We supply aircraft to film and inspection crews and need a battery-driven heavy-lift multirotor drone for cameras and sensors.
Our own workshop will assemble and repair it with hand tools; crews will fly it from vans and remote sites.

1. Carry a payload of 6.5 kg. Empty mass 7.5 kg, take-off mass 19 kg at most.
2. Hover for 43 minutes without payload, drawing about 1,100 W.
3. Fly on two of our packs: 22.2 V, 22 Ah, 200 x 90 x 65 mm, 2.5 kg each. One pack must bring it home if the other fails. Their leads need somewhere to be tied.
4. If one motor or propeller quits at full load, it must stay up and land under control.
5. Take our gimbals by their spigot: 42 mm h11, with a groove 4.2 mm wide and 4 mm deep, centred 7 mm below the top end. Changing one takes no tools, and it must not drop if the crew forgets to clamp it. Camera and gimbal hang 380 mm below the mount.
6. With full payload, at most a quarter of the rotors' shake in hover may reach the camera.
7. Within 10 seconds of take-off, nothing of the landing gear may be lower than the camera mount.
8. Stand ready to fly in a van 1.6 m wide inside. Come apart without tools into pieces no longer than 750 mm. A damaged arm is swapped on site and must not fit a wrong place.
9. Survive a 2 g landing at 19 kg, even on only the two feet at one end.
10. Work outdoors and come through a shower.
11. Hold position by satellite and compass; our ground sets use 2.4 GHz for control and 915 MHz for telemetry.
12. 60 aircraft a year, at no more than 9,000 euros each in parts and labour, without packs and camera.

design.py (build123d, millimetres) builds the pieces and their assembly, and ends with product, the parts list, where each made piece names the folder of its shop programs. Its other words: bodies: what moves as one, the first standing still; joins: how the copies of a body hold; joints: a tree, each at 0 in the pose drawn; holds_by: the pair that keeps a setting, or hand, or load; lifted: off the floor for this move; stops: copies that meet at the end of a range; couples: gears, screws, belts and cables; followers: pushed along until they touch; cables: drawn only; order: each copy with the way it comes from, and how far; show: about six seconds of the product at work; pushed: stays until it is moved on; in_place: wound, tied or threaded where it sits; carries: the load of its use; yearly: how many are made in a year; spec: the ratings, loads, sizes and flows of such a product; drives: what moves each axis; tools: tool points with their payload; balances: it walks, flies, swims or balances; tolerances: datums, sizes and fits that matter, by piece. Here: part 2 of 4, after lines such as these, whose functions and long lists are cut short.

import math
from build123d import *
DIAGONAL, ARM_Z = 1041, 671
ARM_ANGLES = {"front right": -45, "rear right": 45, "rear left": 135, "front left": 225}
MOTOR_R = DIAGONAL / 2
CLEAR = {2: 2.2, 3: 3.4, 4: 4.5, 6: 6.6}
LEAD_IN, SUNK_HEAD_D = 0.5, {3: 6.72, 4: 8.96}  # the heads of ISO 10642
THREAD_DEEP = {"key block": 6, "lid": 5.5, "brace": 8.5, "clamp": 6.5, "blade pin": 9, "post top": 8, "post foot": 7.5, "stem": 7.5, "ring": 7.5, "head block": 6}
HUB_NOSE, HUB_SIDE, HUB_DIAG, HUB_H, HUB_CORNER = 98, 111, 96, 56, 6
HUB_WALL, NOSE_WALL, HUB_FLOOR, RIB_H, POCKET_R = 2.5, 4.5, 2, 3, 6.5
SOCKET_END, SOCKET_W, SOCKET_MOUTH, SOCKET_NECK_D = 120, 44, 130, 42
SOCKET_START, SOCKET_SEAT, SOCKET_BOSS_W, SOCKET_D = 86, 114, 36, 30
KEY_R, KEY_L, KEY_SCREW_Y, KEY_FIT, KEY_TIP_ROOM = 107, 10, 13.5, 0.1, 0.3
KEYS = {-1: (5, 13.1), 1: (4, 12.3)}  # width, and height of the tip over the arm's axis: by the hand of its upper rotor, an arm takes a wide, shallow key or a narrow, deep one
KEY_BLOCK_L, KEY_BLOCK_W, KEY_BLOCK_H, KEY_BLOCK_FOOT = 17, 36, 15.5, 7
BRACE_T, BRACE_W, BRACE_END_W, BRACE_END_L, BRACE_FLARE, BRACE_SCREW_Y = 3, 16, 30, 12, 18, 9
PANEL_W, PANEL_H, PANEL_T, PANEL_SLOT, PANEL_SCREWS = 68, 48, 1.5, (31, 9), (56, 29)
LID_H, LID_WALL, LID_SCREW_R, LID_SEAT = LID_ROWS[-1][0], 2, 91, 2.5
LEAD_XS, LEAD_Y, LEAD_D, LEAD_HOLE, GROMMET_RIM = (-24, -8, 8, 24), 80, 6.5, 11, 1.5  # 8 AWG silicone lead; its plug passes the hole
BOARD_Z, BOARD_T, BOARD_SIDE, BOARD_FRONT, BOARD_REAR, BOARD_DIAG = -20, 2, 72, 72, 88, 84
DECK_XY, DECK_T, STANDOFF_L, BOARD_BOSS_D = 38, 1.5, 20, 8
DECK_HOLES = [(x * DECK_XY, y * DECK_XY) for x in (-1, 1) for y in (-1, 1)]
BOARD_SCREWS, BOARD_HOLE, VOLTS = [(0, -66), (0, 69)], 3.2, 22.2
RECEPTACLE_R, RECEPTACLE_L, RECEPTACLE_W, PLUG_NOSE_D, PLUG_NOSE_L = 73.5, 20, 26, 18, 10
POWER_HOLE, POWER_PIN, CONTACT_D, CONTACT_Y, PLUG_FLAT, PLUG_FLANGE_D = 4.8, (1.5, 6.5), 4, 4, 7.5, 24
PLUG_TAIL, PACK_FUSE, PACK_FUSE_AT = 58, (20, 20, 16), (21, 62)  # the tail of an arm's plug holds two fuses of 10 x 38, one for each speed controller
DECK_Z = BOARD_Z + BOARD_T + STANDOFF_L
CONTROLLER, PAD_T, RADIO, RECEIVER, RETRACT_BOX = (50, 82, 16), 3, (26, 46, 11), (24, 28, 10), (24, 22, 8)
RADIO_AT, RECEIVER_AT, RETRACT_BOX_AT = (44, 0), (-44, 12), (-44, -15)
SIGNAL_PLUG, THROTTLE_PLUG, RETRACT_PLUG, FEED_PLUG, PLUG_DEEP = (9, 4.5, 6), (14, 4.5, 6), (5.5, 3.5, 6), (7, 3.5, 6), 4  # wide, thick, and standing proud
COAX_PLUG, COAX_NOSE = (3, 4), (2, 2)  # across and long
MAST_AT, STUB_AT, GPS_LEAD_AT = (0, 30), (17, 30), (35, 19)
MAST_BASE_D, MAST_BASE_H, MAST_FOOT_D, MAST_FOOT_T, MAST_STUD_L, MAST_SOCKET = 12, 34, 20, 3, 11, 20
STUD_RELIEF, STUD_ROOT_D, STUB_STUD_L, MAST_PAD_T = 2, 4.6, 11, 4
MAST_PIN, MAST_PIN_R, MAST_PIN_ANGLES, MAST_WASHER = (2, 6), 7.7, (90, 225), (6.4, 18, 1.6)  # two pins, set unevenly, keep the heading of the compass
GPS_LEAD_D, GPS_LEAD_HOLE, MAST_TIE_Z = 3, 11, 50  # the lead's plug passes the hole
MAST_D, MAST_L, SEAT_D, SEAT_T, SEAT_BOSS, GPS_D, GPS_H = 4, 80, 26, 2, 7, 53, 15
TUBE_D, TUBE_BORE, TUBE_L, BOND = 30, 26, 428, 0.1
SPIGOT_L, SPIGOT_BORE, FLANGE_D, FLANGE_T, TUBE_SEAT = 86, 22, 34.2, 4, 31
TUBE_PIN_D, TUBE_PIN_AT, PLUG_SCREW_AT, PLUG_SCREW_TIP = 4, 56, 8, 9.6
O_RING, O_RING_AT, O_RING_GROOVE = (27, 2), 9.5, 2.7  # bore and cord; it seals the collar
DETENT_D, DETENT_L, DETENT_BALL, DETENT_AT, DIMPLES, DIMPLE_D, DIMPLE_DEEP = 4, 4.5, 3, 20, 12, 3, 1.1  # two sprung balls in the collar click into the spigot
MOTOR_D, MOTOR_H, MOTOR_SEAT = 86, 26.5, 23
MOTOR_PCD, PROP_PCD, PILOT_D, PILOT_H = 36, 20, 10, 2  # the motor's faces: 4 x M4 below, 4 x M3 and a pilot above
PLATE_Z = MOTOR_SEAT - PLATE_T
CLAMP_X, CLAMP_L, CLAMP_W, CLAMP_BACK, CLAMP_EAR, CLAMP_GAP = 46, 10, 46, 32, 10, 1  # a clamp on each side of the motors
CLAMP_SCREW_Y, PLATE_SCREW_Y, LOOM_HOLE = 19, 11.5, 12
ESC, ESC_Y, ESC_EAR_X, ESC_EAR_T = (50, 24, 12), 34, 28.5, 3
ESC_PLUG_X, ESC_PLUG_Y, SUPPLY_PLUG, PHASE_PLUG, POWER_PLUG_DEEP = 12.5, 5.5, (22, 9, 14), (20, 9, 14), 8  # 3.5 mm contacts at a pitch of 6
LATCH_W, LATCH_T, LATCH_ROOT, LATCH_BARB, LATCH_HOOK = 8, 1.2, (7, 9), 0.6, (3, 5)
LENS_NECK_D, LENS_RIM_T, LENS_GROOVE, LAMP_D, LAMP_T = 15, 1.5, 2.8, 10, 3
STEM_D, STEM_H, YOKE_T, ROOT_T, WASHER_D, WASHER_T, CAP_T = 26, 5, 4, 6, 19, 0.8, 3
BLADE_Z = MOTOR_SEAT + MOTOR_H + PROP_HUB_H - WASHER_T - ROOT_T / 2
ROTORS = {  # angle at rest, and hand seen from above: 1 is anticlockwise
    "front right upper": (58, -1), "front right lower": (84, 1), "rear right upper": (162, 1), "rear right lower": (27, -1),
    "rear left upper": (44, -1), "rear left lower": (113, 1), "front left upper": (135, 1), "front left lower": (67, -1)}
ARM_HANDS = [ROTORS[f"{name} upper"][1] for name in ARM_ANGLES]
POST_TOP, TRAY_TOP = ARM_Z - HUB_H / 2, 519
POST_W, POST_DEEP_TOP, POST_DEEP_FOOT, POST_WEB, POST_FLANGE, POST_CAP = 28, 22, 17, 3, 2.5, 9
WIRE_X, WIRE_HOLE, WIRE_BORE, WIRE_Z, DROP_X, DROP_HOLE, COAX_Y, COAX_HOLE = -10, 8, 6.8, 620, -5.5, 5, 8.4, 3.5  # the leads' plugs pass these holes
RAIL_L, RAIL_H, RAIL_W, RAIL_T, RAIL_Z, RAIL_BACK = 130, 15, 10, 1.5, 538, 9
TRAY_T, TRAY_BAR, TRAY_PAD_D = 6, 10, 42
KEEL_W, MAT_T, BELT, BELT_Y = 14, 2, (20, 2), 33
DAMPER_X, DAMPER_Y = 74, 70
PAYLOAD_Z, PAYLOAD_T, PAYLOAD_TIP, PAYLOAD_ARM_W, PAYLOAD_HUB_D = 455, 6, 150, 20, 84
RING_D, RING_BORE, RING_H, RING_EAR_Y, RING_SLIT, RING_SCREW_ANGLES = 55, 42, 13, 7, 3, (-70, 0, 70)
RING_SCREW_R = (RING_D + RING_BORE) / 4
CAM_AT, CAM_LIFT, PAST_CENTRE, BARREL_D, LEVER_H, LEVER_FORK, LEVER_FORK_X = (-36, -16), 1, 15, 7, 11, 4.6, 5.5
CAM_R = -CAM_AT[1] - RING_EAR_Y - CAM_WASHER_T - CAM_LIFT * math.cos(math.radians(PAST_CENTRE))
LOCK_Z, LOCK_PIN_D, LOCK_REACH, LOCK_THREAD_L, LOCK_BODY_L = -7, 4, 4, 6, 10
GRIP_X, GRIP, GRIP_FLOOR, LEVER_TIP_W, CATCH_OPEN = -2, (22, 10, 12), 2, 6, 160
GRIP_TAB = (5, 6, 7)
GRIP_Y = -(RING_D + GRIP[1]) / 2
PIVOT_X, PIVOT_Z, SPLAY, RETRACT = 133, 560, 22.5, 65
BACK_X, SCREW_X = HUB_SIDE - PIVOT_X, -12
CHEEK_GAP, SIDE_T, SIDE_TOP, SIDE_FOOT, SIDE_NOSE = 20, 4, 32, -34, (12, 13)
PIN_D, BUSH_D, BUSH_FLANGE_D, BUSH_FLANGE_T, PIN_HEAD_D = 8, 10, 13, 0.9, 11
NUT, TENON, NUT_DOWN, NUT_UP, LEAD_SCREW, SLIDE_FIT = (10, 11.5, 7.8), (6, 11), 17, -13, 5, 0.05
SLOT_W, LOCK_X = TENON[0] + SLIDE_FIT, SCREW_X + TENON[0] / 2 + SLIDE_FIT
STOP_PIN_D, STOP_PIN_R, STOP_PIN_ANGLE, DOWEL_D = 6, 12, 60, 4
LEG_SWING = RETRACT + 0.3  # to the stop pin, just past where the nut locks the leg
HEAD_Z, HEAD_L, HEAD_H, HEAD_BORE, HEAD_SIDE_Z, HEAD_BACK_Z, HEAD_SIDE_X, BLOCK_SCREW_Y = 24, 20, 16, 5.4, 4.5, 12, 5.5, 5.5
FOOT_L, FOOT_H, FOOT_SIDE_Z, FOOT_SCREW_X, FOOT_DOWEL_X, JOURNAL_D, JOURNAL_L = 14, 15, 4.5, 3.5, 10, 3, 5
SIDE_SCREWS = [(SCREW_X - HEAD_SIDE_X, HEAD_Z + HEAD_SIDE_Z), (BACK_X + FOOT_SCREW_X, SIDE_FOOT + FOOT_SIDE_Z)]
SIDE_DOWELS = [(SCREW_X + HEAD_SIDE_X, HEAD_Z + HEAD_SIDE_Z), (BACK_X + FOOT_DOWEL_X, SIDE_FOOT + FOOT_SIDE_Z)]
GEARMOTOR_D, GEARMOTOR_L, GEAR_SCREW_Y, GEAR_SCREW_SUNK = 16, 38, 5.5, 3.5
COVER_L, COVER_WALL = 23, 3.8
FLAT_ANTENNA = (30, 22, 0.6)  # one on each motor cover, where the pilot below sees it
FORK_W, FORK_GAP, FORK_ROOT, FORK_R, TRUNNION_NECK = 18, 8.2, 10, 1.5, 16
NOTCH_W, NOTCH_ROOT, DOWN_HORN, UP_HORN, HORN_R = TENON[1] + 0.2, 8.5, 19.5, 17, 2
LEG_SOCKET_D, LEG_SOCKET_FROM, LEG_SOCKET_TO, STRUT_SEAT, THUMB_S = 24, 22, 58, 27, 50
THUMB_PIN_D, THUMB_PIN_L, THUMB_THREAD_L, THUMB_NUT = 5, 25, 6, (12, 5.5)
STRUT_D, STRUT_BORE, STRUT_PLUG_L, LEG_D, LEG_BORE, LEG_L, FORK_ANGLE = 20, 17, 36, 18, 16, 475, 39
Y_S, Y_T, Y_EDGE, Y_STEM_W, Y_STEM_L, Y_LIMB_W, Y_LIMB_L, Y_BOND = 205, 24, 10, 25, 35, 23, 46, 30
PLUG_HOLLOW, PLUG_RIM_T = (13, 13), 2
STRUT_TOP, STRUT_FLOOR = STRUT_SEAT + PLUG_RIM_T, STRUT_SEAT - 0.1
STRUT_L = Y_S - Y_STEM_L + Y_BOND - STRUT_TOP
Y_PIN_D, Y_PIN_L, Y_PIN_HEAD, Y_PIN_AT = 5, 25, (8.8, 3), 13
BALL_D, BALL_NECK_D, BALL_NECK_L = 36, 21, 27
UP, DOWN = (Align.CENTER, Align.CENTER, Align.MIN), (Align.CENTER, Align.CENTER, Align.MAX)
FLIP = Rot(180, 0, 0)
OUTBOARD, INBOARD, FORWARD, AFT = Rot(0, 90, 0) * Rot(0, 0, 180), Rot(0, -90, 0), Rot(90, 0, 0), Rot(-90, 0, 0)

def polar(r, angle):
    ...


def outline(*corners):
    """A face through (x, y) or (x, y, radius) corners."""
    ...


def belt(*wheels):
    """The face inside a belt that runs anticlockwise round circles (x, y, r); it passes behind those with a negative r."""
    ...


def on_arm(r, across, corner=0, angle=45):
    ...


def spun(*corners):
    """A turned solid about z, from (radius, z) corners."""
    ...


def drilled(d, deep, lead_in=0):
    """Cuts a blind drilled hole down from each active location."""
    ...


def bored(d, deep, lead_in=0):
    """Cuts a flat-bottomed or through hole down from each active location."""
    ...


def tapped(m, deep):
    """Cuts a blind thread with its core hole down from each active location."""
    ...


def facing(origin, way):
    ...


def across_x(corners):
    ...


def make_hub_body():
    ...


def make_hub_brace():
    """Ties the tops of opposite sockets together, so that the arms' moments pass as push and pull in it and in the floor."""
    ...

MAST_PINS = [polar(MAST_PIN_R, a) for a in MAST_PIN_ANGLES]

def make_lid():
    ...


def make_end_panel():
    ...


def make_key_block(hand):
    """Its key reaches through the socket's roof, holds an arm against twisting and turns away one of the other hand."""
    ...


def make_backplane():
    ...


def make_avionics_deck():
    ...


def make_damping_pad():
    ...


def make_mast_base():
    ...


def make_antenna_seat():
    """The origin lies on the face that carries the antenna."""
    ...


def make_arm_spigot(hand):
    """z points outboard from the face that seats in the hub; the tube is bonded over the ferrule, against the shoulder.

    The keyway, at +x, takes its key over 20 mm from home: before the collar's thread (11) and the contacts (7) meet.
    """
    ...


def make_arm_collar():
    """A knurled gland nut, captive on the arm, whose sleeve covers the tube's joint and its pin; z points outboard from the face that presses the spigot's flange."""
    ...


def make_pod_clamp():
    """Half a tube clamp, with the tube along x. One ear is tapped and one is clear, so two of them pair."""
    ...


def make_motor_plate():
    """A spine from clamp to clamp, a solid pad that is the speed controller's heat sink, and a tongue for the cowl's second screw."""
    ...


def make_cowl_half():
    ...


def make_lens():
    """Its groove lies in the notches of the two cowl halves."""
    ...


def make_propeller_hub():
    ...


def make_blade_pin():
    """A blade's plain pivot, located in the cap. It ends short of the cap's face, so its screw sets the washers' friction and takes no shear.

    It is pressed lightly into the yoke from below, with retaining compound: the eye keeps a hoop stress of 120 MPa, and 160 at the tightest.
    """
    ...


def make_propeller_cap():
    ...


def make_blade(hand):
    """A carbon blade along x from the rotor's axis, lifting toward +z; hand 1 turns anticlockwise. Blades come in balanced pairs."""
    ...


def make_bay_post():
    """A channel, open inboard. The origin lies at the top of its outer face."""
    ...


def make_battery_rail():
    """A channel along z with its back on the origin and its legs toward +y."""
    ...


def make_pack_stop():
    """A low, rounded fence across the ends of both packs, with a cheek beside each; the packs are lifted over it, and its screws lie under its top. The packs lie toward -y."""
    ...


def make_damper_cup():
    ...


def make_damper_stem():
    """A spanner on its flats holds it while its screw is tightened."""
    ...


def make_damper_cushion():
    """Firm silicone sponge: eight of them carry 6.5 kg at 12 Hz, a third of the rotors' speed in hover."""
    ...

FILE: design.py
def make_payload_ring():
    """A slit collar for a gimbal's spigot, 42 h11 with a groove 4.2 wide and 4 deep for the lock pin; it hangs down from the origin."""
    with BuildPart() as ring:
        with BuildSketch() as plan:
            Circle(RING_D / 2)
            Rectangle(7 - CAM_AT[0], 2 * RING_EAR_Y, align=(Align.MAX, Align.CENTER))
            fillet([v for v in plan.vertices() if -RING_D / 2 < v.X < 0], 3.2)
            Circle(RING_BORE / 2, mode=Mode.SUBTRACT)
            Rectangle(RING_D, RING_SLIT, align=(Align.MAX, Align.CENTER), mode=Mode.SUBTRACT)
        extrude(amount=-RING_H)
        with Locations(Pos(0, 0, -RING_H) * FLIP):
            bored(RING_BORE, RING_H, LEAD_IN)
        with Locations(facing((0, RING_D / 2, LOCK_Z), (0, 1, 0))):
            bored(6, RING_D / 2)
        with Locations(*[polar(RING_SCREW_R, a) for a in RING_SCREW_ANGLES]):
            tapped(3, THREAD_DEEP["ring"])
        with Locations(facing((CAM_AT[0], RING_EAR_Y, -RING_H / 2), (0, 1, 0))):
            bored(CLEAR[4], 2 * RING_EAR_Y)
    return ring.part


def lever_plan(grow=0):
    tip_x, tip_y, tip = GRIP_X - CAM_AT[0], GRIP_Y - CAM_AT[1], LEVER_TIP_W / 2 + grow
    return belt((*polar(CAM_LIFT, 90 + PAST_CENTRE), CAM_R + grow), (20, tip_y + 9, 9 + tip), (tip_x + 5, tip_y, tip), (21, tip_y + 13, tip - 13))


def make_catch_lever():
    """An eccentric cam about the barrel nut, forked for the draw screw. Shut, it stands past centre, with its grip against the ring."""
    with BuildPart() as lever:
        extrude(lever_plan(), LEVER_H / 2, both=True)
        with Locations((0, 0, LEVER_H / 2)):
            bored(BARREL_D, LEVER_H, 0.3)
            with Locations((GRIP_X - CAM_AT[0], GRIP_Y - CAM_AT[1])):
                bored(3, LEVER_H)
        with Locations((LEVER_FORK_X, 0, 0)):
            Box(4 * CAM_R, 8 * CAM_R, LEVER_FORK, align=(Align.MAX, Align.CENTER, Align.CENTER), mode=Mode.SUBTRACT)
    return lever.part


def make_catch_grip():
    """Cups the lever's tip; the origin lies where the tip rests on its floor."""
    with BuildPart() as grip:
        with BuildSketch(Plane.XY.offset(-GRIP_FLOOR)):
            RectangleRounded(*GRIP[:2], 3)
        extrude(amount=GRIP[2])
        fillet(grip.faces().sort_by(Axis.Z)[0].edges(), 1.5)
        # A tab for the thumb
        with BuildSketch(Plane.XY.offset(-GRIP_FLOOR)):
            with Locations((2 - (GRIP[0] - GRIP_TAB[0]) / 2, 0)):
                RectangleRounded(*GRIP_TAB[:2], 2)
        extrude(amount=-GRIP_TAB[2])
        fillet(grip.faces().sort_by(Axis.Z)[0].edges(), 1.5)
        with BuildSketch():
            with Locations((CAM_AT[0] - GRIP_X, CAM_AT[1] - GRIP_Y)):
                add(lever_plan(0.25))
        extrude(amount=GRIP[2], mode=Mode.SUBTRACT)
        bored(CLEAR[3], GRIP_FLOOR)
    return grip.part


def make_barrel_nut():
    with BuildPart() as nut:
        Cylinder(BARREL_D / 2 - 0.03, LEVER_H)
        chamfer(nut.edges().filter_by(GeomType.CIRCLE), 0.4)
        with Locations(facing((0, BARREL_D / 2, 0), (0, 1, 0))):
            bored(4, BARREL_D)
    return nut.part


# ---------------------------------------------------------------- retracts and legs

def make_retract_plate():
    """Drawn flat: x outboard and y up from the pivot. Its back bears on the post, behind the slot."""
    with BuildPart() as plate:
        with BuildSketch():
            add(outline((BACK_X, SIDE_FOOT, 1), (BACK_X + FOOT_L + 1, SIDE_FOOT, 3), (SIDE_NOSE[0], 0, 16), (*SIDE_NOSE, 16), (BACK_X + COVER_L + 1, SIDE_TOP, 1), (BACK_X, SIDE_TOP, 1)))
            Circle(PIN_D / 2, mode=Mode.SUBTRACT)
            with Locations((SCREW_X, (NUT_DOWN + NUT_UP) / 2)):
                SlotOverall(NUT_DOWN - NUT_UP + TENON[1], SLOT_W, rotation=90, mode=Mode.SUBTRACT)
            with Locations(polar(STOP_PIN_R, STOP_PIN_ANGLE)):
                Circle((STOP_PIN_D - 0.02) / 2, mode=Mode.SUBTRACT)
            with Locations(*SIDE_DOWELS):
                Circle((DOWEL_D + 0.02) / 2, mode=Mode.SUBTRACT)
            with Locations(*SIDE_SCREWS):
                Circle(CLEAR[3] / 2, mode=Mode.SUBTRACT)
        extrude(amount=SIDE_T / 2, both=True)
    return plate.part


def make_head_block():
    """Carries the gear motor; the origin lies on the lead screw, at the block's underside."""
    with BuildPart() as block:
        Box(HEAD_L, CHEEK_GAP, HEAD_H, align=UP)
        with Locations(FLIP):
            bored(HEAD_BORE, HEAD_H)
            with GridLocations(0, 2 * GEAR_SCREW_Y, 1, 2):
                bored(CLEAR[2], HEAD_H)
                bored(4, GEAR_SCREW_SUNK)
        for x, d in ((-HEAD_SIDE_X, 3), (HEAD_SIDE_X, DOWEL_D - 0.02)):
            with Locations(facing((x, CHEEK_GAP / 2, HEAD_SIDE_Z), (0, 1, 0))):
                bored(d, CHEEK_GAP)
        with Locations(*[facing((k * HEAD_L / 2, s * BLOCK_SCREW_Y, HEAD_BACK_Z), (k, 0, 0)) for k in (-1, 1) for s in (-1, 1)]):
            tapped(3, THREAD_DEEP["head block"])
    return block.part


def make_foot_block():
    """Takes the lead screw's journal; the origin lies at the foot of the face that meets the post."""
    with BuildPart() as block:
        Box(FOOT_L, CHEEK_GAP, FOOT_H, align=(Align.MIN, Align.CENTER, Align.MIN))
        with Locations((SCREW_X - BACK_X, 0, FOOT_H)):
            drilled(JOURNAL_D + 0.1, JOURNAL_L + 1.5, 0.3)
        for x, d in ((FOOT_SCREW_X, 3), (FOOT_DOWEL_X, DOWEL_D - 0.02)):
            with Locations(facing((x, CHEEK_GAP / 2, FOOT_SIDE_Z), (0, 1, 0))):
                bored(d, CHEEK_GAP)
        with Locations(*[facing((FOOT_L, s * BLOCK_SCREW_Y, RAIL_Z - PIVOT_Z - SIDE_FOOT), (1, 0, 0)) for s in (-1, 1)]):
            bored(3, FOOT_L)
    return block.part


def make_motor_cover():
    """Open below and toward the post; the origin lies at the foot of its back."""
    high, wide = POST_TOP - PIVOT_Z - SIDE_TOP - 0.3, CHEEK_GAP + 2 * SIDE_T
    with BuildPart() as cover:
        Box(COVER_L, wide, high, align=(Align.MIN, Align.CENTER, Align.MIN))
        fillet(cover.edges().filter_by(Axis.Z).group_by(Axis.X)[-1], 2.5)
        Box(HEAD_L, wide - 2 * COVER_WALL, high - 2, align=(Align.MIN, Align.CENTER, Align.MIN), mode=Mode.SUBTRACT)
        with Locations(*[facing((COVER_L, s * BLOCK_SCREW_Y, HEAD_Z + HEAD_BACK_Z - SIDE_TOP - 0.3), (1, 0, 0)) for s in (-1, 1)]):
            bored(CLEAR[3], COVER_L - HEAD_L)
        with Locations(facing((COVER_L, COAX_Y, WIRE_Z - PIVOT_Z - SIDE_TOP - 0.3), (1, 0, 0))):
            bored(COAX_HOLE, COVER_L - HEAD_L)
    return cover.part


def cam_point(x, z, corner, raised):
    """Where a point beside the pivot lies on the trunnion while the leg is raised by so many degrees."""
    return on_arm(x, z, corner, -SPLAY - raised)


def make_trunnion():
    """The leg's socket and its forked cam; the leg runs toward -z from the pivot.

    The nut's tenons drive the notch, and at each end of the stroke slide on behind a horn. Its flat then lies along the screw, which so takes none of the leg's load:
    a 2 g landing at 19 kg presses horn, tenons and plates together with 2.5 kN, or 65 MPa. The ends of the arc meet the stop pin, which holds the leg the other way.
    """
    neck, socket, half, middle = TRUNNION_NECK / 2, LEG_SOCKET_D / 2, NOTCH_W / 2, RETRACT / 2
    lip = (LOCK_X - half * math.sin(math.radians(middle))) / math.cos(math.radians(middle))
    play = math.degrees(0.1 / STOP_PIN_R)
    with BuildPart() as trunnion:
        with BuildSketch(Plane.XZ):
            add(outline((socket + 1, -LEG_SOCKET_TO), (socket + 1, -LEG_SOCKET_FROM), (socket - 1, -4), cam_point(*polar(STOP_PIN_R + 1, STOP_PIN_ANGLE), 0, 0),
                        cam_point(-1, DOWN_HORN, 4, 0), cam_point(LOCK_X, DOWN_HORN, 0.6, 0),
                        cam_point(lip, half, HORN_R, middle), cam_point(-NOTCH_ROOT, half, 3.2, middle), cam_point(-NOTCH_ROOT, -half, 3.2, middle), cam_point(lip, -half, HORN_R, middle),
                        cam_point(LOCK_X, -UP_HORN, 0.6, RETRACT), cam_point(-3, -UP_HORN, 4, RETRACT),
                        (-neck, -9.5, 6), (-neck, -LEG_SOCKET_FROM, 3.2), (-socket - 1, -LEG_SOCKET_FROM), (-socket - 1, -LEG_SOCKET_TO)))
            SlotArc(Edge.make_circle(STOP_PIN_R, start_angle=play - LEG_SWING, end_angle=-play), STOP_PIN_D + 0.2, rotation=STOP_PIN_ANGLE - SPLAY, mode=Mode.SUBTRACT)
        extrude(amount=socket + 1, both=True)
        with Locations((0, 0, 4 - LEG_SOCKET_FROM)):
            add(spun((socket, 0), (socket, -LEG_SOCKET_TO), (2 * socket, -LEG_SOCKET_TO), (2 * socket, 0)), mode=Mode.SUBTRACT)
        with BuildSketch(Plane.YZ):
            with Locations((-FORK_W, -LEG_SOCKET_FROM), (FORK_W, -LEG_SOCKET_FROM)):
                Rectangle(FORK_W, LEG_SOCKET_TO, align=(Align.CENTER, Align.MIN))
            with Locations((0, -FORK_ROOT)):
                RectangleRounded(FORK_GAP, LEG_SOCKET_TO, FORK_R, align=(Align.CENTER, Align.MIN))
            with Locations((0, -THUMB_S)):
                Circle(THUMB_PIN_D / 2)
        extrude(amount=LEG_SOCKET_D, both=True, mode=Mode.SUBTRACT)
        with Locations(*[facing((0, s * FORK_W / 2, 0), (0, s, 0)) for s in (-1, 1)]):
            bored(BUSH_D, FORK_W / 2, 0.3)
        with Locations(Pos(0, 0, -LEG_SOCKET_TO) * FLIP):
            bored(STRUT_D + 0.1, LEG_SOCKET_TO - STRUT_FLOOR, LEAD_IN)
    return trunnion.part


def make_pivot_bush():
    bore, body, deep = PIN_D / 2 + 0.01, BUSH_D / 2 + 0.025, (FORK_W - FORK_GAP) / 2 - 0.1
    with BuildPart() as bush:
        add(spun((bore, -deep), (body - 0.3, -deep), (body, 0.3 - deep), (body, 0), (BUSH_FLANGE_D / 2, 0), (BUSH_FLANGE_D / 2, BUSH_FLANGE_T), (bore, BUSH_FLANGE_T)))
    return bush.part


PIN_GRIP, CLIP_GROOVE_D, CLIP_T = CHEEK_GAP + 2 * SIDE_T + 0.2, 6, 0.7


def make_pivot_pin():
    """Turned from quenched and tempered bar; a 2 g landing on the front feet alone bends it to 270 MPa."""
    pin, groove, head, end = PIN_D / 2 - 0.02, CLIP_GROOVE_D / 2, PIN_HEAD_D / 2, -PIN_GRIP - 2.4
    with BuildPart() as part:
        add(spun((0, end), (pin - 0.4, end), (pin, end + 0.4), (pin, -PIN_GRIP - CLIP_T - 0.1), (groove, -PIN_GRIP - CLIP_T - 0.1), (groove, -PIN_GRIP), (pin, -PIN_GRIP), (pin, 0),
                 (head, 0), (head, 1.1), (head - 0.4, 1.5), (0, 1.5)))
    return part.part


def make_drive_nut():
    """A cross nut: its two tenons, along z, run through the trunnion's cam and in the plates' slots. They and the screw are greased."""
    with BuildPart() as nut:
        with BuildSketch():
            RectangleRounded(*NUT[:2], 1)
        extrude(amount=NUT[2] / 2, both=True)
        with BuildSketch():
            SlotOverall(TENON[1], TENON[0], rotation=90)
        extrude(amount=CHEEK_GAP / 2 + SIDE_T - 0.2, both=True)
        chamfer([edge for face in nut.faces().sort_by(Axis.Z)[::len(nut.faces()) - 1] for edge in face.edges()], 0.3)
        with Locations(facing((0, NUT[1] / 2, 0), (0, 1, 0))):
            bored(LEAD_SCREW, NUT[1])
    return nut.part


def make_strut_plug():
    """Bonded into the strut up to its rim, to bear on the thumb screw's shoulder; the cross hole is drilled and reamed through both afterwards. It hangs down from the origin."""
    body, rim = (STRUT_BORE - BOND) / 2, (STRUT_D - BOND) / 2
    with BuildPart() as plug:
        add(spun((0, 0), (0, -STRUT_PLUG_L), (body - LEAD_IN, -STRUT_PLUG_L), (body, LEAD_IN - STRUT_PLUG_L), (body, -PLUG_RIM_T), (rim, -PLUG_RIM_T), (rim, -LEAD_IN), (rim - LEAD_IN, 0)))
        drilled(*PLUG_HOLLOW)
        with Locations(facing((STRUT_BORE / 2, 0, STRUT_SEAT - THUMB_S), (1, 0, 0))):
            bored(THUMB_PIN_D, STRUT_BORE)
    return plug.part


def y_plan(extra):
    """The Y joint's outline, with its three ends run out by extra."""
    stem, limb, turn = Y_STEM_W / 2, Y_LIMB_W / 2, math.radians(FORK_ANGLE)
    end = lambda side: on_arm(Y_LIMB_L + extra, side * limb, 0, FORK_ANGLE - 90)
    half = [end(-1), end(1), (stem, (limb - stem * math.cos(turn)) / math.sin(turn), 20), (stem, Y_STEM_L + extra, 0)]
    return outline((0, -limb / math.sin(turn), 4.5), *across_x(half))


Y_MOUTHS = [((0, Y_STEM_L), (0, 1), STRUT_D), *[(polar(Y_LIMB_L, -90 + s * FORK_ANGLE), polar(1, -90 + s * FORK_ANGLE), LEG_D) for s in (-1, 1)]]


def make_y_joint():
    """Drawn flat, with the strut's socket toward +y."""
    with BuildPart() as joint:
        extrude(y_plan(0), Y_T / 2, both=True)
        flanks = [e for e in joint.edges().filter_by(Plane.XY) if all((e.center() - Vector(*at, e.center().Z)).length > 0.1 for at, _, _ in Y_MOUTHS)]
        fillet(flanks, Y_EDGE)
        for at, way, d in Y_MOUTHS:
            with Locations(facing(at, way)):
                bored(d + BOND, Y_BOND, 0.3)
        # For the pin that secures the strut: drilled and reamed through both after bonding
        with Locations((0, Y_PIN_AT, Y_T / 2)):
            bored(Y_PIN_D - 0.02, Y_T)
    return joint.part


def make_ball_foot():
    ball, neck = BALL_D / 2, BALL_NECK_D / 2
    lean = math.degrees(math.atan2(BALL_NECK_L, neck) - math.acos(ball / math.hypot(neck, BALL_NECK_L)))
    with BuildPart() as foot:
        with BuildSketch(Plane.XZ):
            with BuildLine():
                ThreePointArc((0, -ball), (ball, 0), polar(ball, lean))
                Polyline(polar(ball, lean), (neck, BALL_NECK_L), (LEG_D / 2, BALL_NECK_L), (LEG_D / 2, 0), (0, 0), (0, -ball))
            make_face()
        revolve(axis=Axis.Z)
    return foot.part


# ---------------------------------------------------------------- bought parts

SLOTS, POLES, GAP_D, BEARING, BEARING_ZS = 36, 42, 79, (15, 24, 5), (2, 14)  # inside the motor


def make_motor_stator():
    with BuildPart() as stator:
        add(spun((12, 0), (22, 0), (22, 2), (42, 2), (42, 3.2), (22, 3.2), (22, 8), (28, 8), (28, 10), (14.5, 10), (14.5, 19), (12, 19), (12, 14), (11, 14), (11, 7), (12, 7)))
        with BuildSketch(Plane.XY.offset(8)):
            Circle(30)
            with PolarLocations(GAP_D / 2, SLOTS):
                add(outline((-10.5, -1.3), (-1.3, -1.3), (-1.3, -2.6), (-0.1, -2.6), (-0.1, 2.6), (-1.3, 2.6), (-1.3, 1.3), (-10.5, 1.3)))
            Circle(27, mode=Mode.SUBTRACT)
        extrude(amount=10)
        with Locations(FLIP), PolarLocations(MOTOR_PCD / 2, 4, 45):
            bored(4, 7)
    return stator.part


def make_motor_winding():
    with BuildPart() as winding:
        with BuildSketch(Plane.XY.offset(5)):
            Circle(31)
            Circle(29, mode=Mode.SUBTRACT)
        extrude(amount=2)
        with Locations((0, 0, 13)), PolarLocations(34, SLOTS):
            Box(7.6, 4.9, 14)
            Box(7.6, 2.6, 10, mode=Mode.SUBTRACT)
    return winding.part


def make_motor_bell():
    rim = MOTOR_D / 2
    with BuildPart() as bell:
        add(spun((5.5, 0.8), (8.8, 0.8), (8.8, 2), (7.5, 2), (7.5, 19), (8.8, 19), (8.8, 19.6), (13, 19.6), (13, 24.8), (rim - 1.5, 22.4), (rim - 1.5, 4), (rim, 4), (rim, 23.8, 1),
                 (15, MOTOR_H), (PILOT_D / 2 - 0.02, MOTOR_H), (PILOT_D / 2 - 0.02, MOTOR_H + PILOT_H - 0.4), (PILOT_D / 2 - 0.4, MOTOR_H + PILOT_H), (0, MOTOR_H + PILOT_H), (0, 19), (5.5, 19)))
        with Locations((0, 0, 13)), PolarLocations(GAP_D / 2 + 1.4, POLES):
            Box(2, 4.8, 11)
        with Locations((0, 0, MOTOR_H)), PolarLocations(PROP_PCD / 2, 4, 45):
            bored(3, 6)
    return bell.part


def make_ring(bore, outside, length):
    """A tube, washer or bearing that stands on z = 0."""
    with BuildPart() as ring:
        Cylinder(outside / 2, length, align=UP)
        Cylinder(bore / 2, length, align=UP, mode=Mode.SUBTRACT)
    return ring.part


def make_rod(d, length):
    with BuildPart() as rod:
        Cylinder(d / 2, length, align=UP)
        chamfer(rod.edges().filter_by(GeomType.CIRCLE), d / 10 if d < 10 else 0.3)
    return rod.part


def make_strut_pin():
    """ISO 8746, a grooved pin with a round head; the origin lies under the head."""
    r, (head, high) = Y_PIN_D / 2, Y_PIN_HEAD
    with BuildPart() as pin:
        add(spun((0, -Y_PIN_L), (r - 0.5, -Y_PIN_L), (r, 1 - Y_PIN_L), (r, 0), (head / 2, 0), (head / 2, high, high - 0.3), (0, high)))
    return pin.part


def make_pinned_tube(bore, outside, length, *holes):
    """Carbon tube, supplied cut to length and undrilled. Its cross holes (diameter, place, angle from x) are drilled in one jig after its fittings are bonded on, through tube and fitting together."""
    with BuildPart() as tube:
        Cylinder(outside / 2, length, align=UP)
        Cylinder(bore / 2, length, align=UP, mode=Mode.SUBTRACT)
        for d, along, angle in holes:
            with Locations(facing((*polar(outside / 2, angle), along), polar(1, angle))):
                bored(d, outside)
    return tube.part


def make_screw(m, length, head):
    """ISO 4762 "cap", ISO 7380 "button" or ISO 4026 "set"."""
    r, wide = m / 2, {"cap": {2: 1.9, 3: 2.75, 4: 3.5}, "button": {3: 2.85, 4: 3.8}, "set": {3: 1.5}}[head][m]
    high, key = {"cap": (m, {2: 1.5, 3: 2.5, 4: 3}[m]), "button": (0.55 * m, 0.5 * m + 0.5), "set": (0, 1.5)}[head]
    crown = {"cap": [(r, 0), (wide, 0), (wide, 0.9 * m), (wide - 0.1 * m, m)], "button": [(r, 0), (wide, 0), (wide, 0.1 * m), (0.8 * wide, 0.33 * m), (0.46 * wide, high)], "set": [(r, 0)]}[head]
    with BuildPart() as screw:
        add(spun((0, -length), (0.76 * r, -length), (r, 0.12 * m - length), *crown, (0, high)))
        with BuildSketch(Plane.XY.offset(high)):
            RegularPolygon(key / 2, 6, major_radius=False)
        extrude(amount=-0.55 * m if head != "button" else -0.35 * m, mode=Mode.SUBTRACT)
    return screw.part


def make_sunk_screw(m, length):
    """ISO 10642; the origin lies on top of its head."""
    r, head = m / 2, SUNK_HEAD_D[m] / 2
    with BuildPart() as screw:
        add(spun((0, -length), (0.8 * r, -length), (r, 0.1 * m - length), (r, r - head), (head, 0), (0, 0)))
        with BuildSketch():
            RegularPolygon((m + 1) / 4, 6, major_radius=False)
        extrude(amount=-0.37 * m, mode=Mode.SUBTRACT)
    return screw.part


def make_nut(m, flats, high):
    with BuildPart() as nut:
        with BuildSketch():
            RegularPolygon(flats / 2, 6, major_radius=False)
            Circle(m / 2, mode=Mode.SUBTRACT)
        extrude(amount=high)
    return nut.part


def make_standoff():
    with BuildPart() as standoff:
        with BuildSketch():
            RegularPolygon(2.75, 6, major_radius=False)
        extrude(amount=STANDOFF_L)
        Cylinder(1.5, 8, align=DOWN)
        with Locations((0, 0, STANDOFF_L)):
            bored(3, 7)
    return standoff.part


def make_e_clip():
    with BuildPart() as clip:
        with BuildSketch():
            Circle(6)
            Circle(CLIP_GROOVE_D / 2, mode=Mode.SUBTRACT)
            add(outline((0, -2.5), (7, -2.8), (7, 2.8), (0, 2.5)), mode=Mode.SUBTRACT)
        extrude(amount=CLIP_T)
    return clip.part


def make_thumb_screw():
    """Its ground shoulder is a fitted cross pin through socket and strut, which keys the leg."""
    pin, end = THUMB_PIN_D / 2 - 0.015, -THUMB_PIN_L - THUMB_THREAD_L
    with BuildPart() as screw:
        add(spun((0, end), (1.5, end), (2, end + 0.5), (2, -THUMB_PIN_L), (pin, 0.4 - THUMB_PIN_L), (pin, 0), (3.5, 0), (3.5, 1), (3, 1.5), (3, 5), (4, 6), (4, 12, 1), (0, 12)))
    return screw.part


def make_thumb_nut():
    with BuildPart() as nut:
        add(make_ring(4, *THUMB_NUT))
        chamfer(nut.edges().filter_by(GeomType.CIRCLE).group_by(SortBy.RADIUS)[-1], 0.5)
        with Locations(FLIP):
            bored(THUMB_PIN_D + 0.2, 1.5)
    return nut.part


def make_ball_plunger():
    """The origin lies at the tip of its ball."""
    ball, proud = DETENT_BALL / 2, 1
    with BuildPart() as plunger:
        with Locations((0, 0, ball)):
            Sphere(ball)
        with Locations((0, 0, proud)):
            Cylinder(DETENT_D / 2, DETENT_L, align=UP)
    return plunger.part


def make_lock_body():
    """The threaded body of the index plunger; the origin lies on the face that seats."""
    with BuildPart() as body:
        with BuildSketch():
            RegularPolygon(4, 6, major_radius=False)
        extrude(amount=LOCK_BODY_L)
        Cylinder(3, LOCK_THREAD_L, align=DOWN)
        with Locations((0, 0, LOCK_BODY_L)):
            bored(LOCK_PIN_D + SLIDE_FIT, LOCK_BODY_L + LOCK_THREAD_L)
    return body.part


def make_lock_pin():
    """Springs into the groove of the gimbal's spigot, and keeps the payload even with the lever open."""
    pin, tip, neck = LOCK_PIN_D / 2, (RING_BORE - RING_D) / 2 - LOCK_REACH, LOCK_BODY_L
    with BuildPart() as lock:
        add(spun((0, tip), (pin - 0.5, tip), (pin, tip + 0.5), (pin, neck), (4, neck), (4, neck + 6), (6, neck + 8), (6, neck + 12, 1.5), (0, neck + 12)))
    return lock.part


def make_pack_strap():
    wide, high = 2 * DAMPER_X + TRAY_BAR, TRAY_T + MAT_T
    with BuildPart() as strap:
        with BuildSketch(Plane.XZ):
            RectangleRounded(wide + 2 * BELT[1], high + 2 * BELT[1], BELT[1])
            Rectangle(wide, high, mode=Mode.SUBTRACT)
        extrude(amount=BELT[0] / 2, both=True)
    return strap.part


def plug_nose(wide, thick):
    """The outline of a plug's nose and of its socket, keyed by one cut corner."""
    x, y = wide / 2 - 0.75, thick / 2 - 0.75
    return outline((-x, -y), (x, -y), (x, 0), (x - y, y), (-x, y))


def make_lead_plug(wide, thick, high):
    """The origin lies on the face that meets the socket's mouth."""
    with BuildPart() as plug:
        with BuildSketch():
            RectangleRounded(wide, thick, 1)
        extrude(amount=high)
        extrude(plug_nose(wide, thick), PLUG_DEEP, dir=(0, 0, -1))
    return plug.part


def make_power_plug(wide, thick, high):
    """Its leads leave sideways, toward +y. A latch on the other side hooks into the speed controller's flank, and a thumb on its tail frees it."""
    flank = ESC_PLUG_Y - ESC[1] / 2
    arm, back = flank - 0.1, flank - 0.1 - LATCH_T
    with BuildPart() as plug:
        with BuildSketch():
            RectangleRounded(wide, thick, 1)
        extrude(amount=high)
        extrude(plug_nose(wide, thick), POWER_PLUG_DEEP, dir=(0, 0, -1))
        with BuildSketch(Plane.YZ):
            add(outline((back, high), (back, -LATCH_HOOK[1]), (arm, -LATCH_HOOK[1]), (flank + LATCH_BARB, -LATCH_HOOK[0] - 0.4), (flank + LATCH_BARB, -LATCH_HOOK[0]), (arm, -LATCH_HOOK[0]),
                        (arm, LATCH_ROOT[0]), (-thick / 2, LATCH_ROOT[0]), (-thick / 2, LATCH_ROOT[1]), (arm, LATCH_ROOT[1]), (arm, high)))
        extrude(amount=LATCH_W / 2, both=True)
    return plug.part


def make_coax_plug():
    """The origin lies on the face that meets the socket's mouth."""
    with BuildPart() as plug:
        Cylinder(COAX_PLUG[0] / 2, COAX_PLUG[1], align=UP)
        Cylinder(COAX_NOSE[0] / 2, COAX_NOSE[1], align=DOWN)
    return plug.part


def slit(reach):
    """Cuts a grommet open along one side, so that it goes round a lead whose plugs are on."""
    Box(reach, 0.1, 4 * reach, align=(Align.MIN, Align.CENTER, Align.CENTER), mode=Mode.SUBTRACT)


def make_grommet(bore, hole, panel, lip=1.5):
    rim = hole / 2 + lip
    with BuildPart() as grommet:
        add(spun((bore / 2, -GROMMET_RIM), (rim, -GROMMET_RIM, 0.7), (rim, 0), (hole / 2, 0), (hole / 2, panel), (rim, panel), (rim, panel + GROMMET_RIM, 0.7), (bore / 2, panel + GROMMET_RIM)))
        slit(rim + panel)
    return grommet.part


def make_o_ring(bore, cord):
    with BuildPart() as ring:
        Torus((bore + cord) / 2, cord / 2)
    return ring.part


def make_end_grommet(hole, long, wall=1, lip=1.5, split=False):
    """Pushed in from one side, it keeps wires off the edge of a hole."""
    bore, body, rim = hole / 2 - wall, hole / 2 + 0.1, hole / 2 + lip
    with BuildPart() as grommet:
        add(spun((bore, -long), (body, -long), (body, 0), (rim, 0), (rim, 1.5), (bore, 1.5, 1)))
        if split:
            slit(rim + long)
    return grommet.part


def make_lead_tie():
    """Drawn tight on a battery lead, it takes a pull on the plug to the hub's floor."""
    with BuildPart() as tie:
        Cylinder(LEAD_D / 2 + 1, 2.5, align=UP)
        with Locations((0, LEAD_D / 2 + 2, 0)):
            Box(4.5, 4, 3.5, align=UP)
        Cylinder(LEAD_D / 2, 3.5, align=UP, mode=Mode.SUBTRACT)
    return tie.part


def make_mast_tie():
    """Holds the navigation lead against the mast, on its -y side."""
    mast, lead = MAST_D / 2, GPS_LEAD_D / 2
    with BuildPart() as tie:
        with BuildSketch():
            add(belt((0, 0, mast + 0.8), (0, -mast - lead, lead + 0.8)))
            with Locations((-mast - 2, 0)):
                Rectangle(3, 3)
            add(belt((0, 0, mast), (0, -mast - lead, lead)), mode=Mode.SUBTRACT)
        extrude(amount=2.5)
    return tie.part


def make_flat_antenna():
    with BuildPart() as strip:
        Box(*FLAT_ANTENNA, align=UP)
    return strip.part


def make_case(wide, long, high):
    with BuildPart() as case:
        with BuildSketch():
            RectangleRounded(wide, long, 2)
        extrude(amount=high)
        chamfer(case.faces().sort_by(Axis.Z)[-1].edges(), 0.8)
    return case.part


def on_top(case, x, y):
    return Pos(x, y, case[2])


def on_end(case, x, side):
    return Pos(x, side * case[1] / 2, case[2] / 2) * (AFT if side > 0 else FORWARD)


def on_left(case, y):
    return Pos(-case[0] / 2, y, case[2] / 2) * INBOARD * Rot(0, 0, 90)

# Each unit on the deck: its size, its place, and its sockets with their plugs. Every socket looks up or into open room, none at a neighbour
AVIONICS = {
    "Flight controller": (CONTROLLER, (0, 0, PAD_T), {
        "5 V A": (on_end(CONTROLLER, -17, -1), SIGNAL_PLUG), "signals": (on_end(CONTROLLER, 0, -1), THROTTLE_PLUG), "5 V B": (on_end(CONTROLLER, 17, -1), SIGNAL_PLUG),
        "retract port": (on_top(CONTROLLER, -8, -34), SIGNAL_PLUG), "service port": (on_top(CONTROLLER, 8, -34), SIGNAL_PLUG),
        "receiver port": (on_end(CONTROLLER, -15, 1), SIGNAL_PLUG), "navigation port": (on_end(CONTROLLER, 0, 1), SIGNAL_PLUG), "radio port": (on_end(CONTROLLER, 15, 1), SIGNAL_PLUG)}),
    "Telemetry radio": (RADIO, (*RADIO_AT, 0), {"radio data": (on_top(RADIO, 0, 16), SIGNAL_PLUG), "radio antenna": (on_top(RADIO, 0, -16), COAX_PLUG)}),
    "Receiver": (RECEIVER, (*RECEIVER_AT, 0), {
        "receiver data": (on_top(RECEIVER, 0, 8), SIGNAL_PLUG), "right antenna": (on_top(RECEIVER, 0, -6), COAX_PLUG), "left antenna": (on_left(RECEIVER, 6), COAX_PLUG)}),
    "Retract controller": (RETRACT_BOX, (*RETRACT_BOX_AT, 0), {
        "retract data": (on_top(RETRACT_BOX, 0, -6), SIGNAL_PLUG), "right motor": (on_top(RETRACT_BOX, 0, 5), RETRACT_PLUG),
        "left motor": (on_left(RETRACT_BOX, 5), RETRACT_PLUG), "retract feed": (on_left(RETRACT_BOX, -4.5), FEED_PLUG)})}


def make_avionics(unit):
    size, _, sockets = AVIONICS[unit]
    case = make_case(*size)
    with BuildPart() as box:
        add(case)
        for socket, plug in sockets.values():
            if plug == COAX_PLUG:
                with Locations(socket):
                    bored(COAX_NOSE[0], COAX_NOSE[1] + 0.5)
            else:
                extrude(socket * plug_nose(*plug[:2]), -PLUG_DEEP - 0.5, mode=Mode.SUBTRACT)
    return box.part


def make_speed_controller():
    """Stands on its heat spreader, in thermal paste, with an ear at each end, and sockets for supply and motor with a notch for each latch."""
    with BuildPart() as esc:
        with BuildSketch():
            RectangleRounded(*ESC[:2], 2)
        extrude(amount=ESC[2])
        with BuildSketch():
            SlotCenterToCenter(2 * ESC_EAR_X, 7)
            with GridLocations(2 * ESC_EAR_X, 0, 2, 1):
                Circle(CLEAR[3] / 2, mode=Mode.SUBTRACT)
        extrude(amount=ESC_EAR_T)
        for x, plug in ((-ESC_PLUG_X, SUPPLY_PLUG), (ESC_PLUG_X, PHASE_PLUG)):
            extrude(Pos(x, -ESC_PLUG_Y, ESC[2]) * plug_nose(*plug[:2]), -POWER_PLUG_DEEP - 0.5, mode=Mode.SUBTRACT)
            with Locations((x, -ESC[1] / 2, ESC[2] - LATCH_HOOK[0] + 0.05)):
                Box(LATCH_W + 1, 2 * LATCH_BARB + 0.4, LATCH_HOOK[1] - LATCH_HOOK[0] + 0.3, align=DOWN, mode=Mode.SUBTRACT)
    return esc.part


def make_service_port():
    """A USB socket and the arming button, behind the end panel's slot."""
    with BuildPart() as port:
        Box(40, 18, 10, align=UP)
        with BuildSketch():
            with Locations((-6, 0)):
                SlotOverall(9, 3.4)
            with Locations((8, 0)):
                Circle(3.5)
                Circle(3, mode=Mode.SUBTRACT)
        extrude(amount=5, mode=Mode.SUBTRACT)
    return port.part


def make_arm_plug():
    """z points outboard from the flange that lies on the spigot's nose; the flat at +x keys it in the receptacle."""
    with BuildPart() as plug:
        tip = -2 - PLUG_NOSE_L
        add(spun((0, tip), (PLUG_NOSE_D / 2 - 1, tip), (PLUG_NOSE_D / 2, tip + 1), (PLUG_NOSE_D / 2, -2), (PLUG_FLANGE_D / 2, -2), (PLUG_FLANGE_D / 2, 0), ((SPIGOT_BORE - BOND) / 2, 0), ((SPIGOT_BORE - BOND) / 2, PLUG_TAIL), (0, PLUG_TAIL)))
        with Locations((PLUG_FLAT, 0, tip)):
            Box(PLUG_NOSE_D, PLUG_NOSE_D, PLUG_NOSE_L, align=(Align.MIN, Align.CENTER, Align.MIN), mode=Mode.SUBTRACT)
        with Locations(facing((0, SPIGOT_BORE / 2, PLUG_SCREW_AT), (0, 1, 0))):
            bored(3.1, SPIGOT_BORE / 2 - PLUG_SCREW_TIP)
        with Locations(Pos(0, 0, tip) * FLIP):
            with Locations((0, -CONTACT_Y), (0, CONTACT_Y)):
                bored(CONTACT_D, 8)
            with Locations((-5, -2), (-5, 2), (5, -2), (5, 2)):
                bored(1.2, 6)
    return plug.part


def make_arm_receptacle():
    """Stands on the backplane, its mouth toward +x. The plug stops 1 mm short of its floor, so the collar's force stays off the board."""
    axis = -BOARD_Z - BOARD_T
    with BuildPart() as socket:
        with BuildSketch(Plane.YZ):
            add(outline((-RECEPTACLE_W / 2, 0), (RECEPTACLE_W / 2, 0), (RECEPTACLE_W / 2, axis + 12, 8), (-RECEPTACLE_W / 2, axis + 12, 8)))
        extrude(amount=RECEPTACLE_L / 2, both=True)
        with Locations(facing((RECEPTACLE_L / 2, 0, axis), (1, 0, 0))):
            bored(PLUG_NOSE_D + 1, PLUG_NOSE_L + 0.5, 1)
        with Locations((RECEPTACLE_L / 2 - 1, 0, axis + PLUG_FLAT + 0.5)):
            Box(PLUG_NOSE_L, 11, 2, align=(Align.MAX, Align.CENTER, Align.MIN))
        with Locations(*[facing((RECEPTACLE_L / 2 - PLUG_NOSE_L - 0.5, s * CONTACT_Y, axis), (1, 0, 0)) for s in (-1, 1)]):
            Cylinder(CONTACT_D / 2, 8, align=UP)
    return socket.part


BATTERY_PLUG_D, BATTERY_PLUG_L, BULLET_D, BULLET_L, BULLET_SUNK, SHROUD_BORE = 10, 28, 7, 12, 2, 8.8


def make_battery_plug(male):
    """Plus is a socket and minus a shrouded pin, so a pack mates one way round only. The socket is too wide for the shroud, so the aircraft's own leads can't be joined."""
    body, bullet, mouth = BATTERY_PLUG_D / 2, BULLET_D / 2, BATTERY_PLUG_L
    tip, floor = mouth - BULLET_SUNK, mouth - BULLET_SUNK - BULLET_L
    pin = [(SHROUD_BORE / 2, mouth), (SHROUD_BORE / 2, floor), (bullet, floor), (bullet, tip, 1.5), (0, tip)]
    socket = [(bullet + 0.3, mouth), (bullet + 0.3, tip), (bullet, tip), (bullet, floor), (0, floor)]
    with BuildPart() as plug:
        add(spun((0, 0), (LEAD_D / 2 + 0.3, 0), (body, 5), (body, mouth, 0.3), *(pin if male else socket)))
    return plug.part


def make_antenna():
    with BuildPart() as puck:
        add(spun((0, 0), (GPS_D / 2, 0, 5), (GPS_D / 2, GPS_H, 9), (0, GPS_H)))
    return puck.part


def make_stub_antenna():
    with BuildPart() as stub:
        add(spun((0, -STUB_STUD_L), (3, -STUB_STUD_L), (3, 0), (4.5, 0), (4.5, 5), (2.5, 8), (2, 18, 1.5), (0, 18)))
    return stub.part


def make_gearmotor():
    """Stands on its mounting face, which has two M2 threads."""
    with BuildPart() as motor:
        add(spun((LEAD_SCREW / 2 + 0.03, 0), (GEARMOTOR_D / 2, 0), (GEARMOTOR_D / 2, 14), (7.7, 14), (7.7, GEARMOTOR_L), (0, GEARMOTOR_L), (0, 6), (LEAD_SCREW / 2 + 0.03, 6)))
        with Locations(FLIP), GridLocations(0, 2 * GEAR_SCREW_Y, 1, 2):
            bored(2, 4.5)
    return motor.part


LEAD_SCREW_L = HEAD_Z + HEAD_H - SIDE_FOOT - FOOT_H - 0.1


def make_lead_screw():
    """The gear motor's output shaft, threaded M5, with a journal at its tip."""
    with BuildPart() as screw:
        add(spun((0, -LEAD_SCREW_L - JOURNAL_L), (JOURNAL_D / 2 - 0.3, -LEAD_SCREW_L - JOURNAL_L), (JOURNAL_D / 2, 0.3 - LEAD_SCREW_L - JOURNAL_L), (JOURNAL_D / 2, -LEAD_SCREW_L),
                 (LEAD_SCREW / 2, -LEAD_SCREW_L), (LEAD_SCREW / 2, 6), (0, 6)))
    return screw.part


# ---------------------------------------------------------------- places

HUB = Pos(0, 0, ARM_Z)
LID = HUB * Pos(0, 0, HUB_H / 2)
CROWN = LID * Pos(0, 0, LID_H)
DECK = HUB * Pos(0, 0, DECK_Z + DECK_T)
SOCKETS = {name: (unit, DECK * Pos(*place) * socket, plug) for unit, (_, place, sockets) in AVIONICS.items() for name, (socket, plug) in sockets.items()}
PLUGS = {"Signal plug": SIGNAL_PLUG, "Throttle plug": THROTTLE_PLUG, "Retract plug": RETRACT_PLUG, "Retract feed plug": FEED_PLUG, "Antenna plug": COAX_PLUG}
PLUGGED = {name: [(unit, place) for unit, place, plug in SOCKETS.values() if plug == size] for name, size in PLUGS.items()}
PANEL = HUB * Pos(0, -HUB_NOSE, 0) * Rot(90, 0, 0)
MAST_TOP = CROWN * Pos(*MAST_AT, MAST_BASE_H - MAST_SOCKET + MAST_L)
ARMS = [HUB * Rot(0, 0, angle) for angle in ARM_ANGLES.values()]
ARMS_OF = {hand: [arm for arm, own in zip(ARMS, ARM_HANDS) if own == hand] for hand in KEYS}
PODS = [arm * Pos(MOTOR_R, 0, 0) for arm in ARMS]
HALVES = [pod * half for pod in PODS for half in (Location(), FLIP)]
SEATS = [half * Pos(0, 0, MOTOR_SEAT) for half in HALVES]
CONTROLLERS = [half * Pos(0, ESC_Y, PLATE_Z) * FLIP for half in HALVES]
AXES = [Pos(PODS[k // 2].position) * Rot(0, 0, angle) for k, (angle, _) in enumerate(ROTORS.values())]
BELLS = [axis * (FLIP if k % 2 else Location()) * Pos(0, 0, MOTOR_SEAT) for k, axis in enumerate(AXES)]
YOKES = [bell * Pos(0, 0, MOTOR_H) for bell in BELLS]
HANDS = [hand for _, hand in ROTORS.values()]
BLADES = {hand: [axis * Rot(0, 0, turn) * Pos(0, 0, -BLADE_Z if k % 2 else BLADE_Z) for k, axis in enumerate(AXES) if HANDS[k] == hand for turn in (0, 180)] for hand in (1, -1)}
SIDES = [Location(), Rot(0, 0, 180)]
POSTS = [side * Pos(HUB_SIDE, 0, 0) for side in SIDES]
PIVOTS = [side * Pos(PIVOT_X, 0, PIVOT_Z) for side in SIDES]
LEGS = [pivot * Rot(0, -SPLAY, 0) for pivot in PIVOTS]
LIMBS = [leg * Pos(0, 0, -Y_S) * Rot(180 + s * FORK_ANGLE, 0, 0) for leg in LEGS for s in (-1, 1)]
CATCH = Pos(*CAM_AT, PAYLOAD_Z - RING_H / 2)
GRIP_AT = Pos(GRIP_X, GRIP_Y, PAYLOAD_Z - (RING_H + LEVER_H) / 2)
LOCK = Pos(0, RING_D / 2, PAYLOAD_Z + LOCK_Z) * AFT
BATTERY_PLUGS = [facing((-38, 98, 598), (0.08, 0, -1)), facing((-22, 88, 598), (-0.36, -0.1, -1)), facing((-3, 94, 596), (0.14, 0, -1)), facing((9, 94, 600), (0.16, 0, -1))]

if __name__ == "__main__":
    cap, button = (lambda m, length, head=head: make_screw(m, length, head) for head in ("cap", "button"))
    cap_2x16, cap_3x8, cap_3x12, cap_3x16, cap_4x8, cap_4x12 = cap(2, 16), cap(3, 8), cap(3, 12), cap(3, 16), cap(4, 8), cap(4, 12)
    set_3x5, set_3x8 = make_screw(3, 5, "set"), make_screw(3, 8, "set")
    button_3x6, button_3x8, button_3x10, button_3x12, button_3x20, button_3x25, button_4x8 = button(3, 6), button(3, 8), button(3, 10), button(3, 12), button(3, 20), button(3, 25), button(4, 8)
    sunk_3x12, sunk_4x10 = make_sunk_screw(3, 12), make_sunk_screw(4, 10)
    key_block_cw, key_block_ccw, mast_pin = make_key_block(-1), make_key_block(1), make_rod(*MAST_PIN)
    receptacle, pack_fuse, standoff, lead_grommet = make_arm_receptacle(), make_case(*PACK_FUSE), make_standoff(), make_grommet(LEAD_D, LEAD_HOLE, HUB_FLOOR)
    plus_plug, minus_plug, lead_tie, thin_nut, flat_antenna = make_battery_plug(False), make_battery_plug(True), make_lead_tie(), make_nut(6, 10, 3), make_flat_antenna()
    signal_plug, retract_plug, coax_plug = make_lead_plug(*SIGNAL_PLUG), make_lead_plug(*RETRACT_PLUG), make_coax_plug()
    spigot_cw, spigot_ccw, collar, o_ring, arm_plug = make_arm_spigot(-1), make_arm_spigot(1), make_arm_collar(), make_o_ring(*O_RING), make_arm_plug()
    detent, tube_pin, tube_grommet, loom_grommet = make_ball_plunger(), make_rod(TUBE_PIN_D, TUBE_D), make_end_grommet(TUBE_BORE, 5), make_end_grommet(LOOM_HOLE, 3.5)
    pod_at = MOTOR_R - SOCKET_SEAT - TUBE_SEAT
    arm_tube = make_pinned_tube(TUBE_BORE, TUBE_D, TUBE_L, (TUBE_PIN_D, TUBE_PIN_AT - TUBE_SEAT, 0), (3.1, pod_at - CLAMP_X, 0), (3.1, pod_at + CLAMP_X, 0), (LOOM_HOLE, pod_at - ESC_PLUG_X, 90))
    clamp, motor_plate, cowl, lens, lamp = make_pod_clamp(), make_motor_plate(), make_cowl_half(), make_lens(), make_rod(LAMP_D, LAMP_T)
    esc, supply_plug, phase_plug = make_speed_controller(), make_power_plug(*SUPPLY_PLUG), make_power_plug(*PHASE_PLUG)
    stator, winding, bell, bearing = make_motor_stator(), make_motor_winding(), make_motor_bell(), make_ring(*BEARING)
    prop_hub, prop_cap, blade_pin, blade_ccw, blade_cw, washer = make_propeller_hub(), make_propeller_cap(), make_blade_pin(), make_blade(1), make_blade(-1), make_ring(6.4, WASHER_D, WASHER_T)
    post, rail, cup, stem, cushion, pack_stop, pack_strap = make_bay_post(), make_battery_rail(), make_damper_cup(), make_damper_stem(), make_damper_cushion(), make_pack_stop(), make_pack_strap()
    side_plate, head_block, foot_block, cover, trunnion = make_retract_plate(), make_head_block(), make_foot_block(), make_motor_cover(), make_trunnion()
    bush, pivot_pin, e_clip, drive_nut, gearmotor, lead_screw = make_pivot_bush(), make_pivot_pin(), make_e_clip(), make_drive_nut(), make_gearmotor(), make_lead_screw()
    frame_w = CHEEK_GAP + 2 * SIDE_T
    dowel, stop_pin, y_pin = make_rod(DOWEL_D, frame_w), make_rod(STOP_PIN_D, frame_w), make_strut_pin()
    strut = make_pinned_tube(STRUT_BORE, STRUT_D, STRUT_L, (THUMB_PIN_D, THUMB_S - STRUT_TOP, 0), (Y_PIN_D, Y_S - Y_PIN_AT - STRUT_TOP, 0))
    strut_plug, thumb_screw, thumb_nut, y_joint, leg_tube, ball_foot = make_strut_plug(), make_thumb_screw(), make_thumb_nut(), make_y_joint(), make_ring(LEG_BORE, LEG_D, LEG_L), make_ball_foot()
    post_sleeve, post_grommet = (make_grommet(WIRE_BORE, WIRE_HOLE, panel, 0.8) for panel in (POST_CAP + HUB_FLOOR + RIB_H, POST_WEB))
    coax_grommet, both = make_end_grommet(COAX_HOLE, POST_WEB, 0.95, 1, split=True), (-1, 1)

    assembly = Compound(children=[
        HUB * make_hub_body(),  # Hub body-1
        HUB * Pos(0, 0, HUB_H / 2 - BRACE_T) * make_hub_brace(),  # Hub brace-1
        *[arm * Pos(LID_SCREW_R, s * BRACE_SCREW_Y, HUB_H / 2) * sunk_4x10 for arm in ARMS for s in both],  # Brace screw, thread lock
        LID * make_lid(),  # Lid-1
        *[arm * Pos(LID_SCREW_R, 0, HUB_H / 2 + LID_SEAT) * button_3x10 for arm in ARMS],  # Lid screw, nylon patch
        PANEL * make_end_panel(),  # End panel-1
        *[PANEL * Pos(x * PANEL_SCREWS[0] / 2, y * PANEL_SCREWS[1] / 2, PANEL_T) * button_3x6 for x in both for y in both],  # Panel screw, nylon patch
        PANEL * FLIP * make_service_port(),  # Service port-1
        *[arm * Pos(KEY_R, 0, SOCKET_W / 2) * key_block_cw for arm in ARMS_OF[-1]],  # Key block CW
        *[arm * Pos(KEY_R, 0, SOCKET_W / 2) * key_block_ccw for arm in ARMS_OF[1]],  # Key block CCW
        *[arm * Pos(KEY_R, s * KEY_SCREW_Y, SOCKET_W / 2 + KEY_BLOCK_FOOT) * cap_3x12 for arm in ARMS for s in both],  # Key block screw, thread lock
        HUB * Pos(0, 0, BOARD_Z) * make_backplane(),  # Backplane-1
        *[arm * Pos(RECEPTACLE_R, 0, BOARD_Z + BOARD_T) * receptacle for arm in ARMS],  # Arm receptacle
        *[HUB * Pos(s * PACK_FUSE_AT[0], PACK_FUSE_AT[1], BOARD_Z + BOARD_T) * pack_fuse for s in both],  # Pack fuse
        *[HUB * Pos(x, y, BOARD_Z + BOARD_T) * button_3x8 for x, y in BOARD_SCREWS],  # Board screw, nylon patch
        *[HUB * Pos(x, y, BOARD_Z + BOARD_T) * standoff for x, y in DECK_HOLES],  # Standoff
        HUB * Pos(0, 0, DECK_Z) * make_avionics_deck(),  # Avionics deck-1
        *[DECK * Pos(x, y, 0) * button_3x6 for x, y in DECK_HOLES],  # Deck screw, thread lock
        DECK * make_damping_pad(),  # Damping pad-1
        DECK * Pos(0, 0, PAD_T) * make_avionics("Flight controller"),  # Flight controller-1
        DECK * Pos(*RADIO_AT) * make_avionics("Telemetry radio"),  # Telemetry radio-1
        DECK * Pos(*RECEIVER_AT) * make_avionics("Receiver"),  # Receiver-1
        DECK * Pos(*RETRACT_BOX_AT) * make_avionics("Retract controller"),  # Retract controller-1
        *[place * signal_plug for _, place in PLUGGED["Signal plug"]],  # Signal plug
        SOCKETS["signals"][1] * make_lead_plug(*THROTTLE_PLUG),  # Throttle plug-1
        *[place * retract_plug for _, place in PLUGGED["Retract plug"]],  # Retract plug
        SOCKETS["retract feed"][1] * make_lead_plug(*FEED_PLUG),  # Retract feed plug-1
        *[place * coax_plug for _, place in PLUGGED["Antenna plug"]],  # Antenna plug
        *[HUB * Pos(x, LEAD_Y, -HUB_H / 2) * lead_grommet for x in LEAD_XS],  # Lead grommet
        *[HUB * Pos(x, LEAD_Y, HUB_FLOOR + GROMMET_RIM - HUB_H / 2) * lead_tie for x in LEAD_XS],  # Lead tie
        *[place * plus_plug for place in BATTERY_PLUGS[::3]],  # Battery plug plus
        *[place * minus_plug for place in BATTERY_PLUGS[1:3]],  # Battery plug minus
        CROWN * Pos(*MAST_AT) * make_mast_base(),  # Mast base-1
        *[CROWN * Pos(*MAST_AT) * Pos(x, y, MAST_FOOT_T - MAST_PIN[1]) * mast_pin for x, y in MAST_PINS],  # Mast pin
        CROWN * Pos(*MAST_AT, -MAST_PAD_T) * FLIP * make_ring(*MAST_WASHER),  # Mast washer-1
        *[CROWN * Pos(*at, -MAST_PAD_T - under) * FLIP * thin_nut for at, under in ((MAST_AT, MAST_WASHER[2]), (STUB_AT, 0))],  # Lid nut, thread lock
        MAST_TOP * FLIP * make_rod(MAST_D, MAST_L),  # Mast-1
        CROWN * Pos(*MAST_AT, MAST_TIE_Z) * make_mast_tie(),  # Mast tie-1
        MAST_TOP * make_antenna_seat(),  # Antenna seat-1
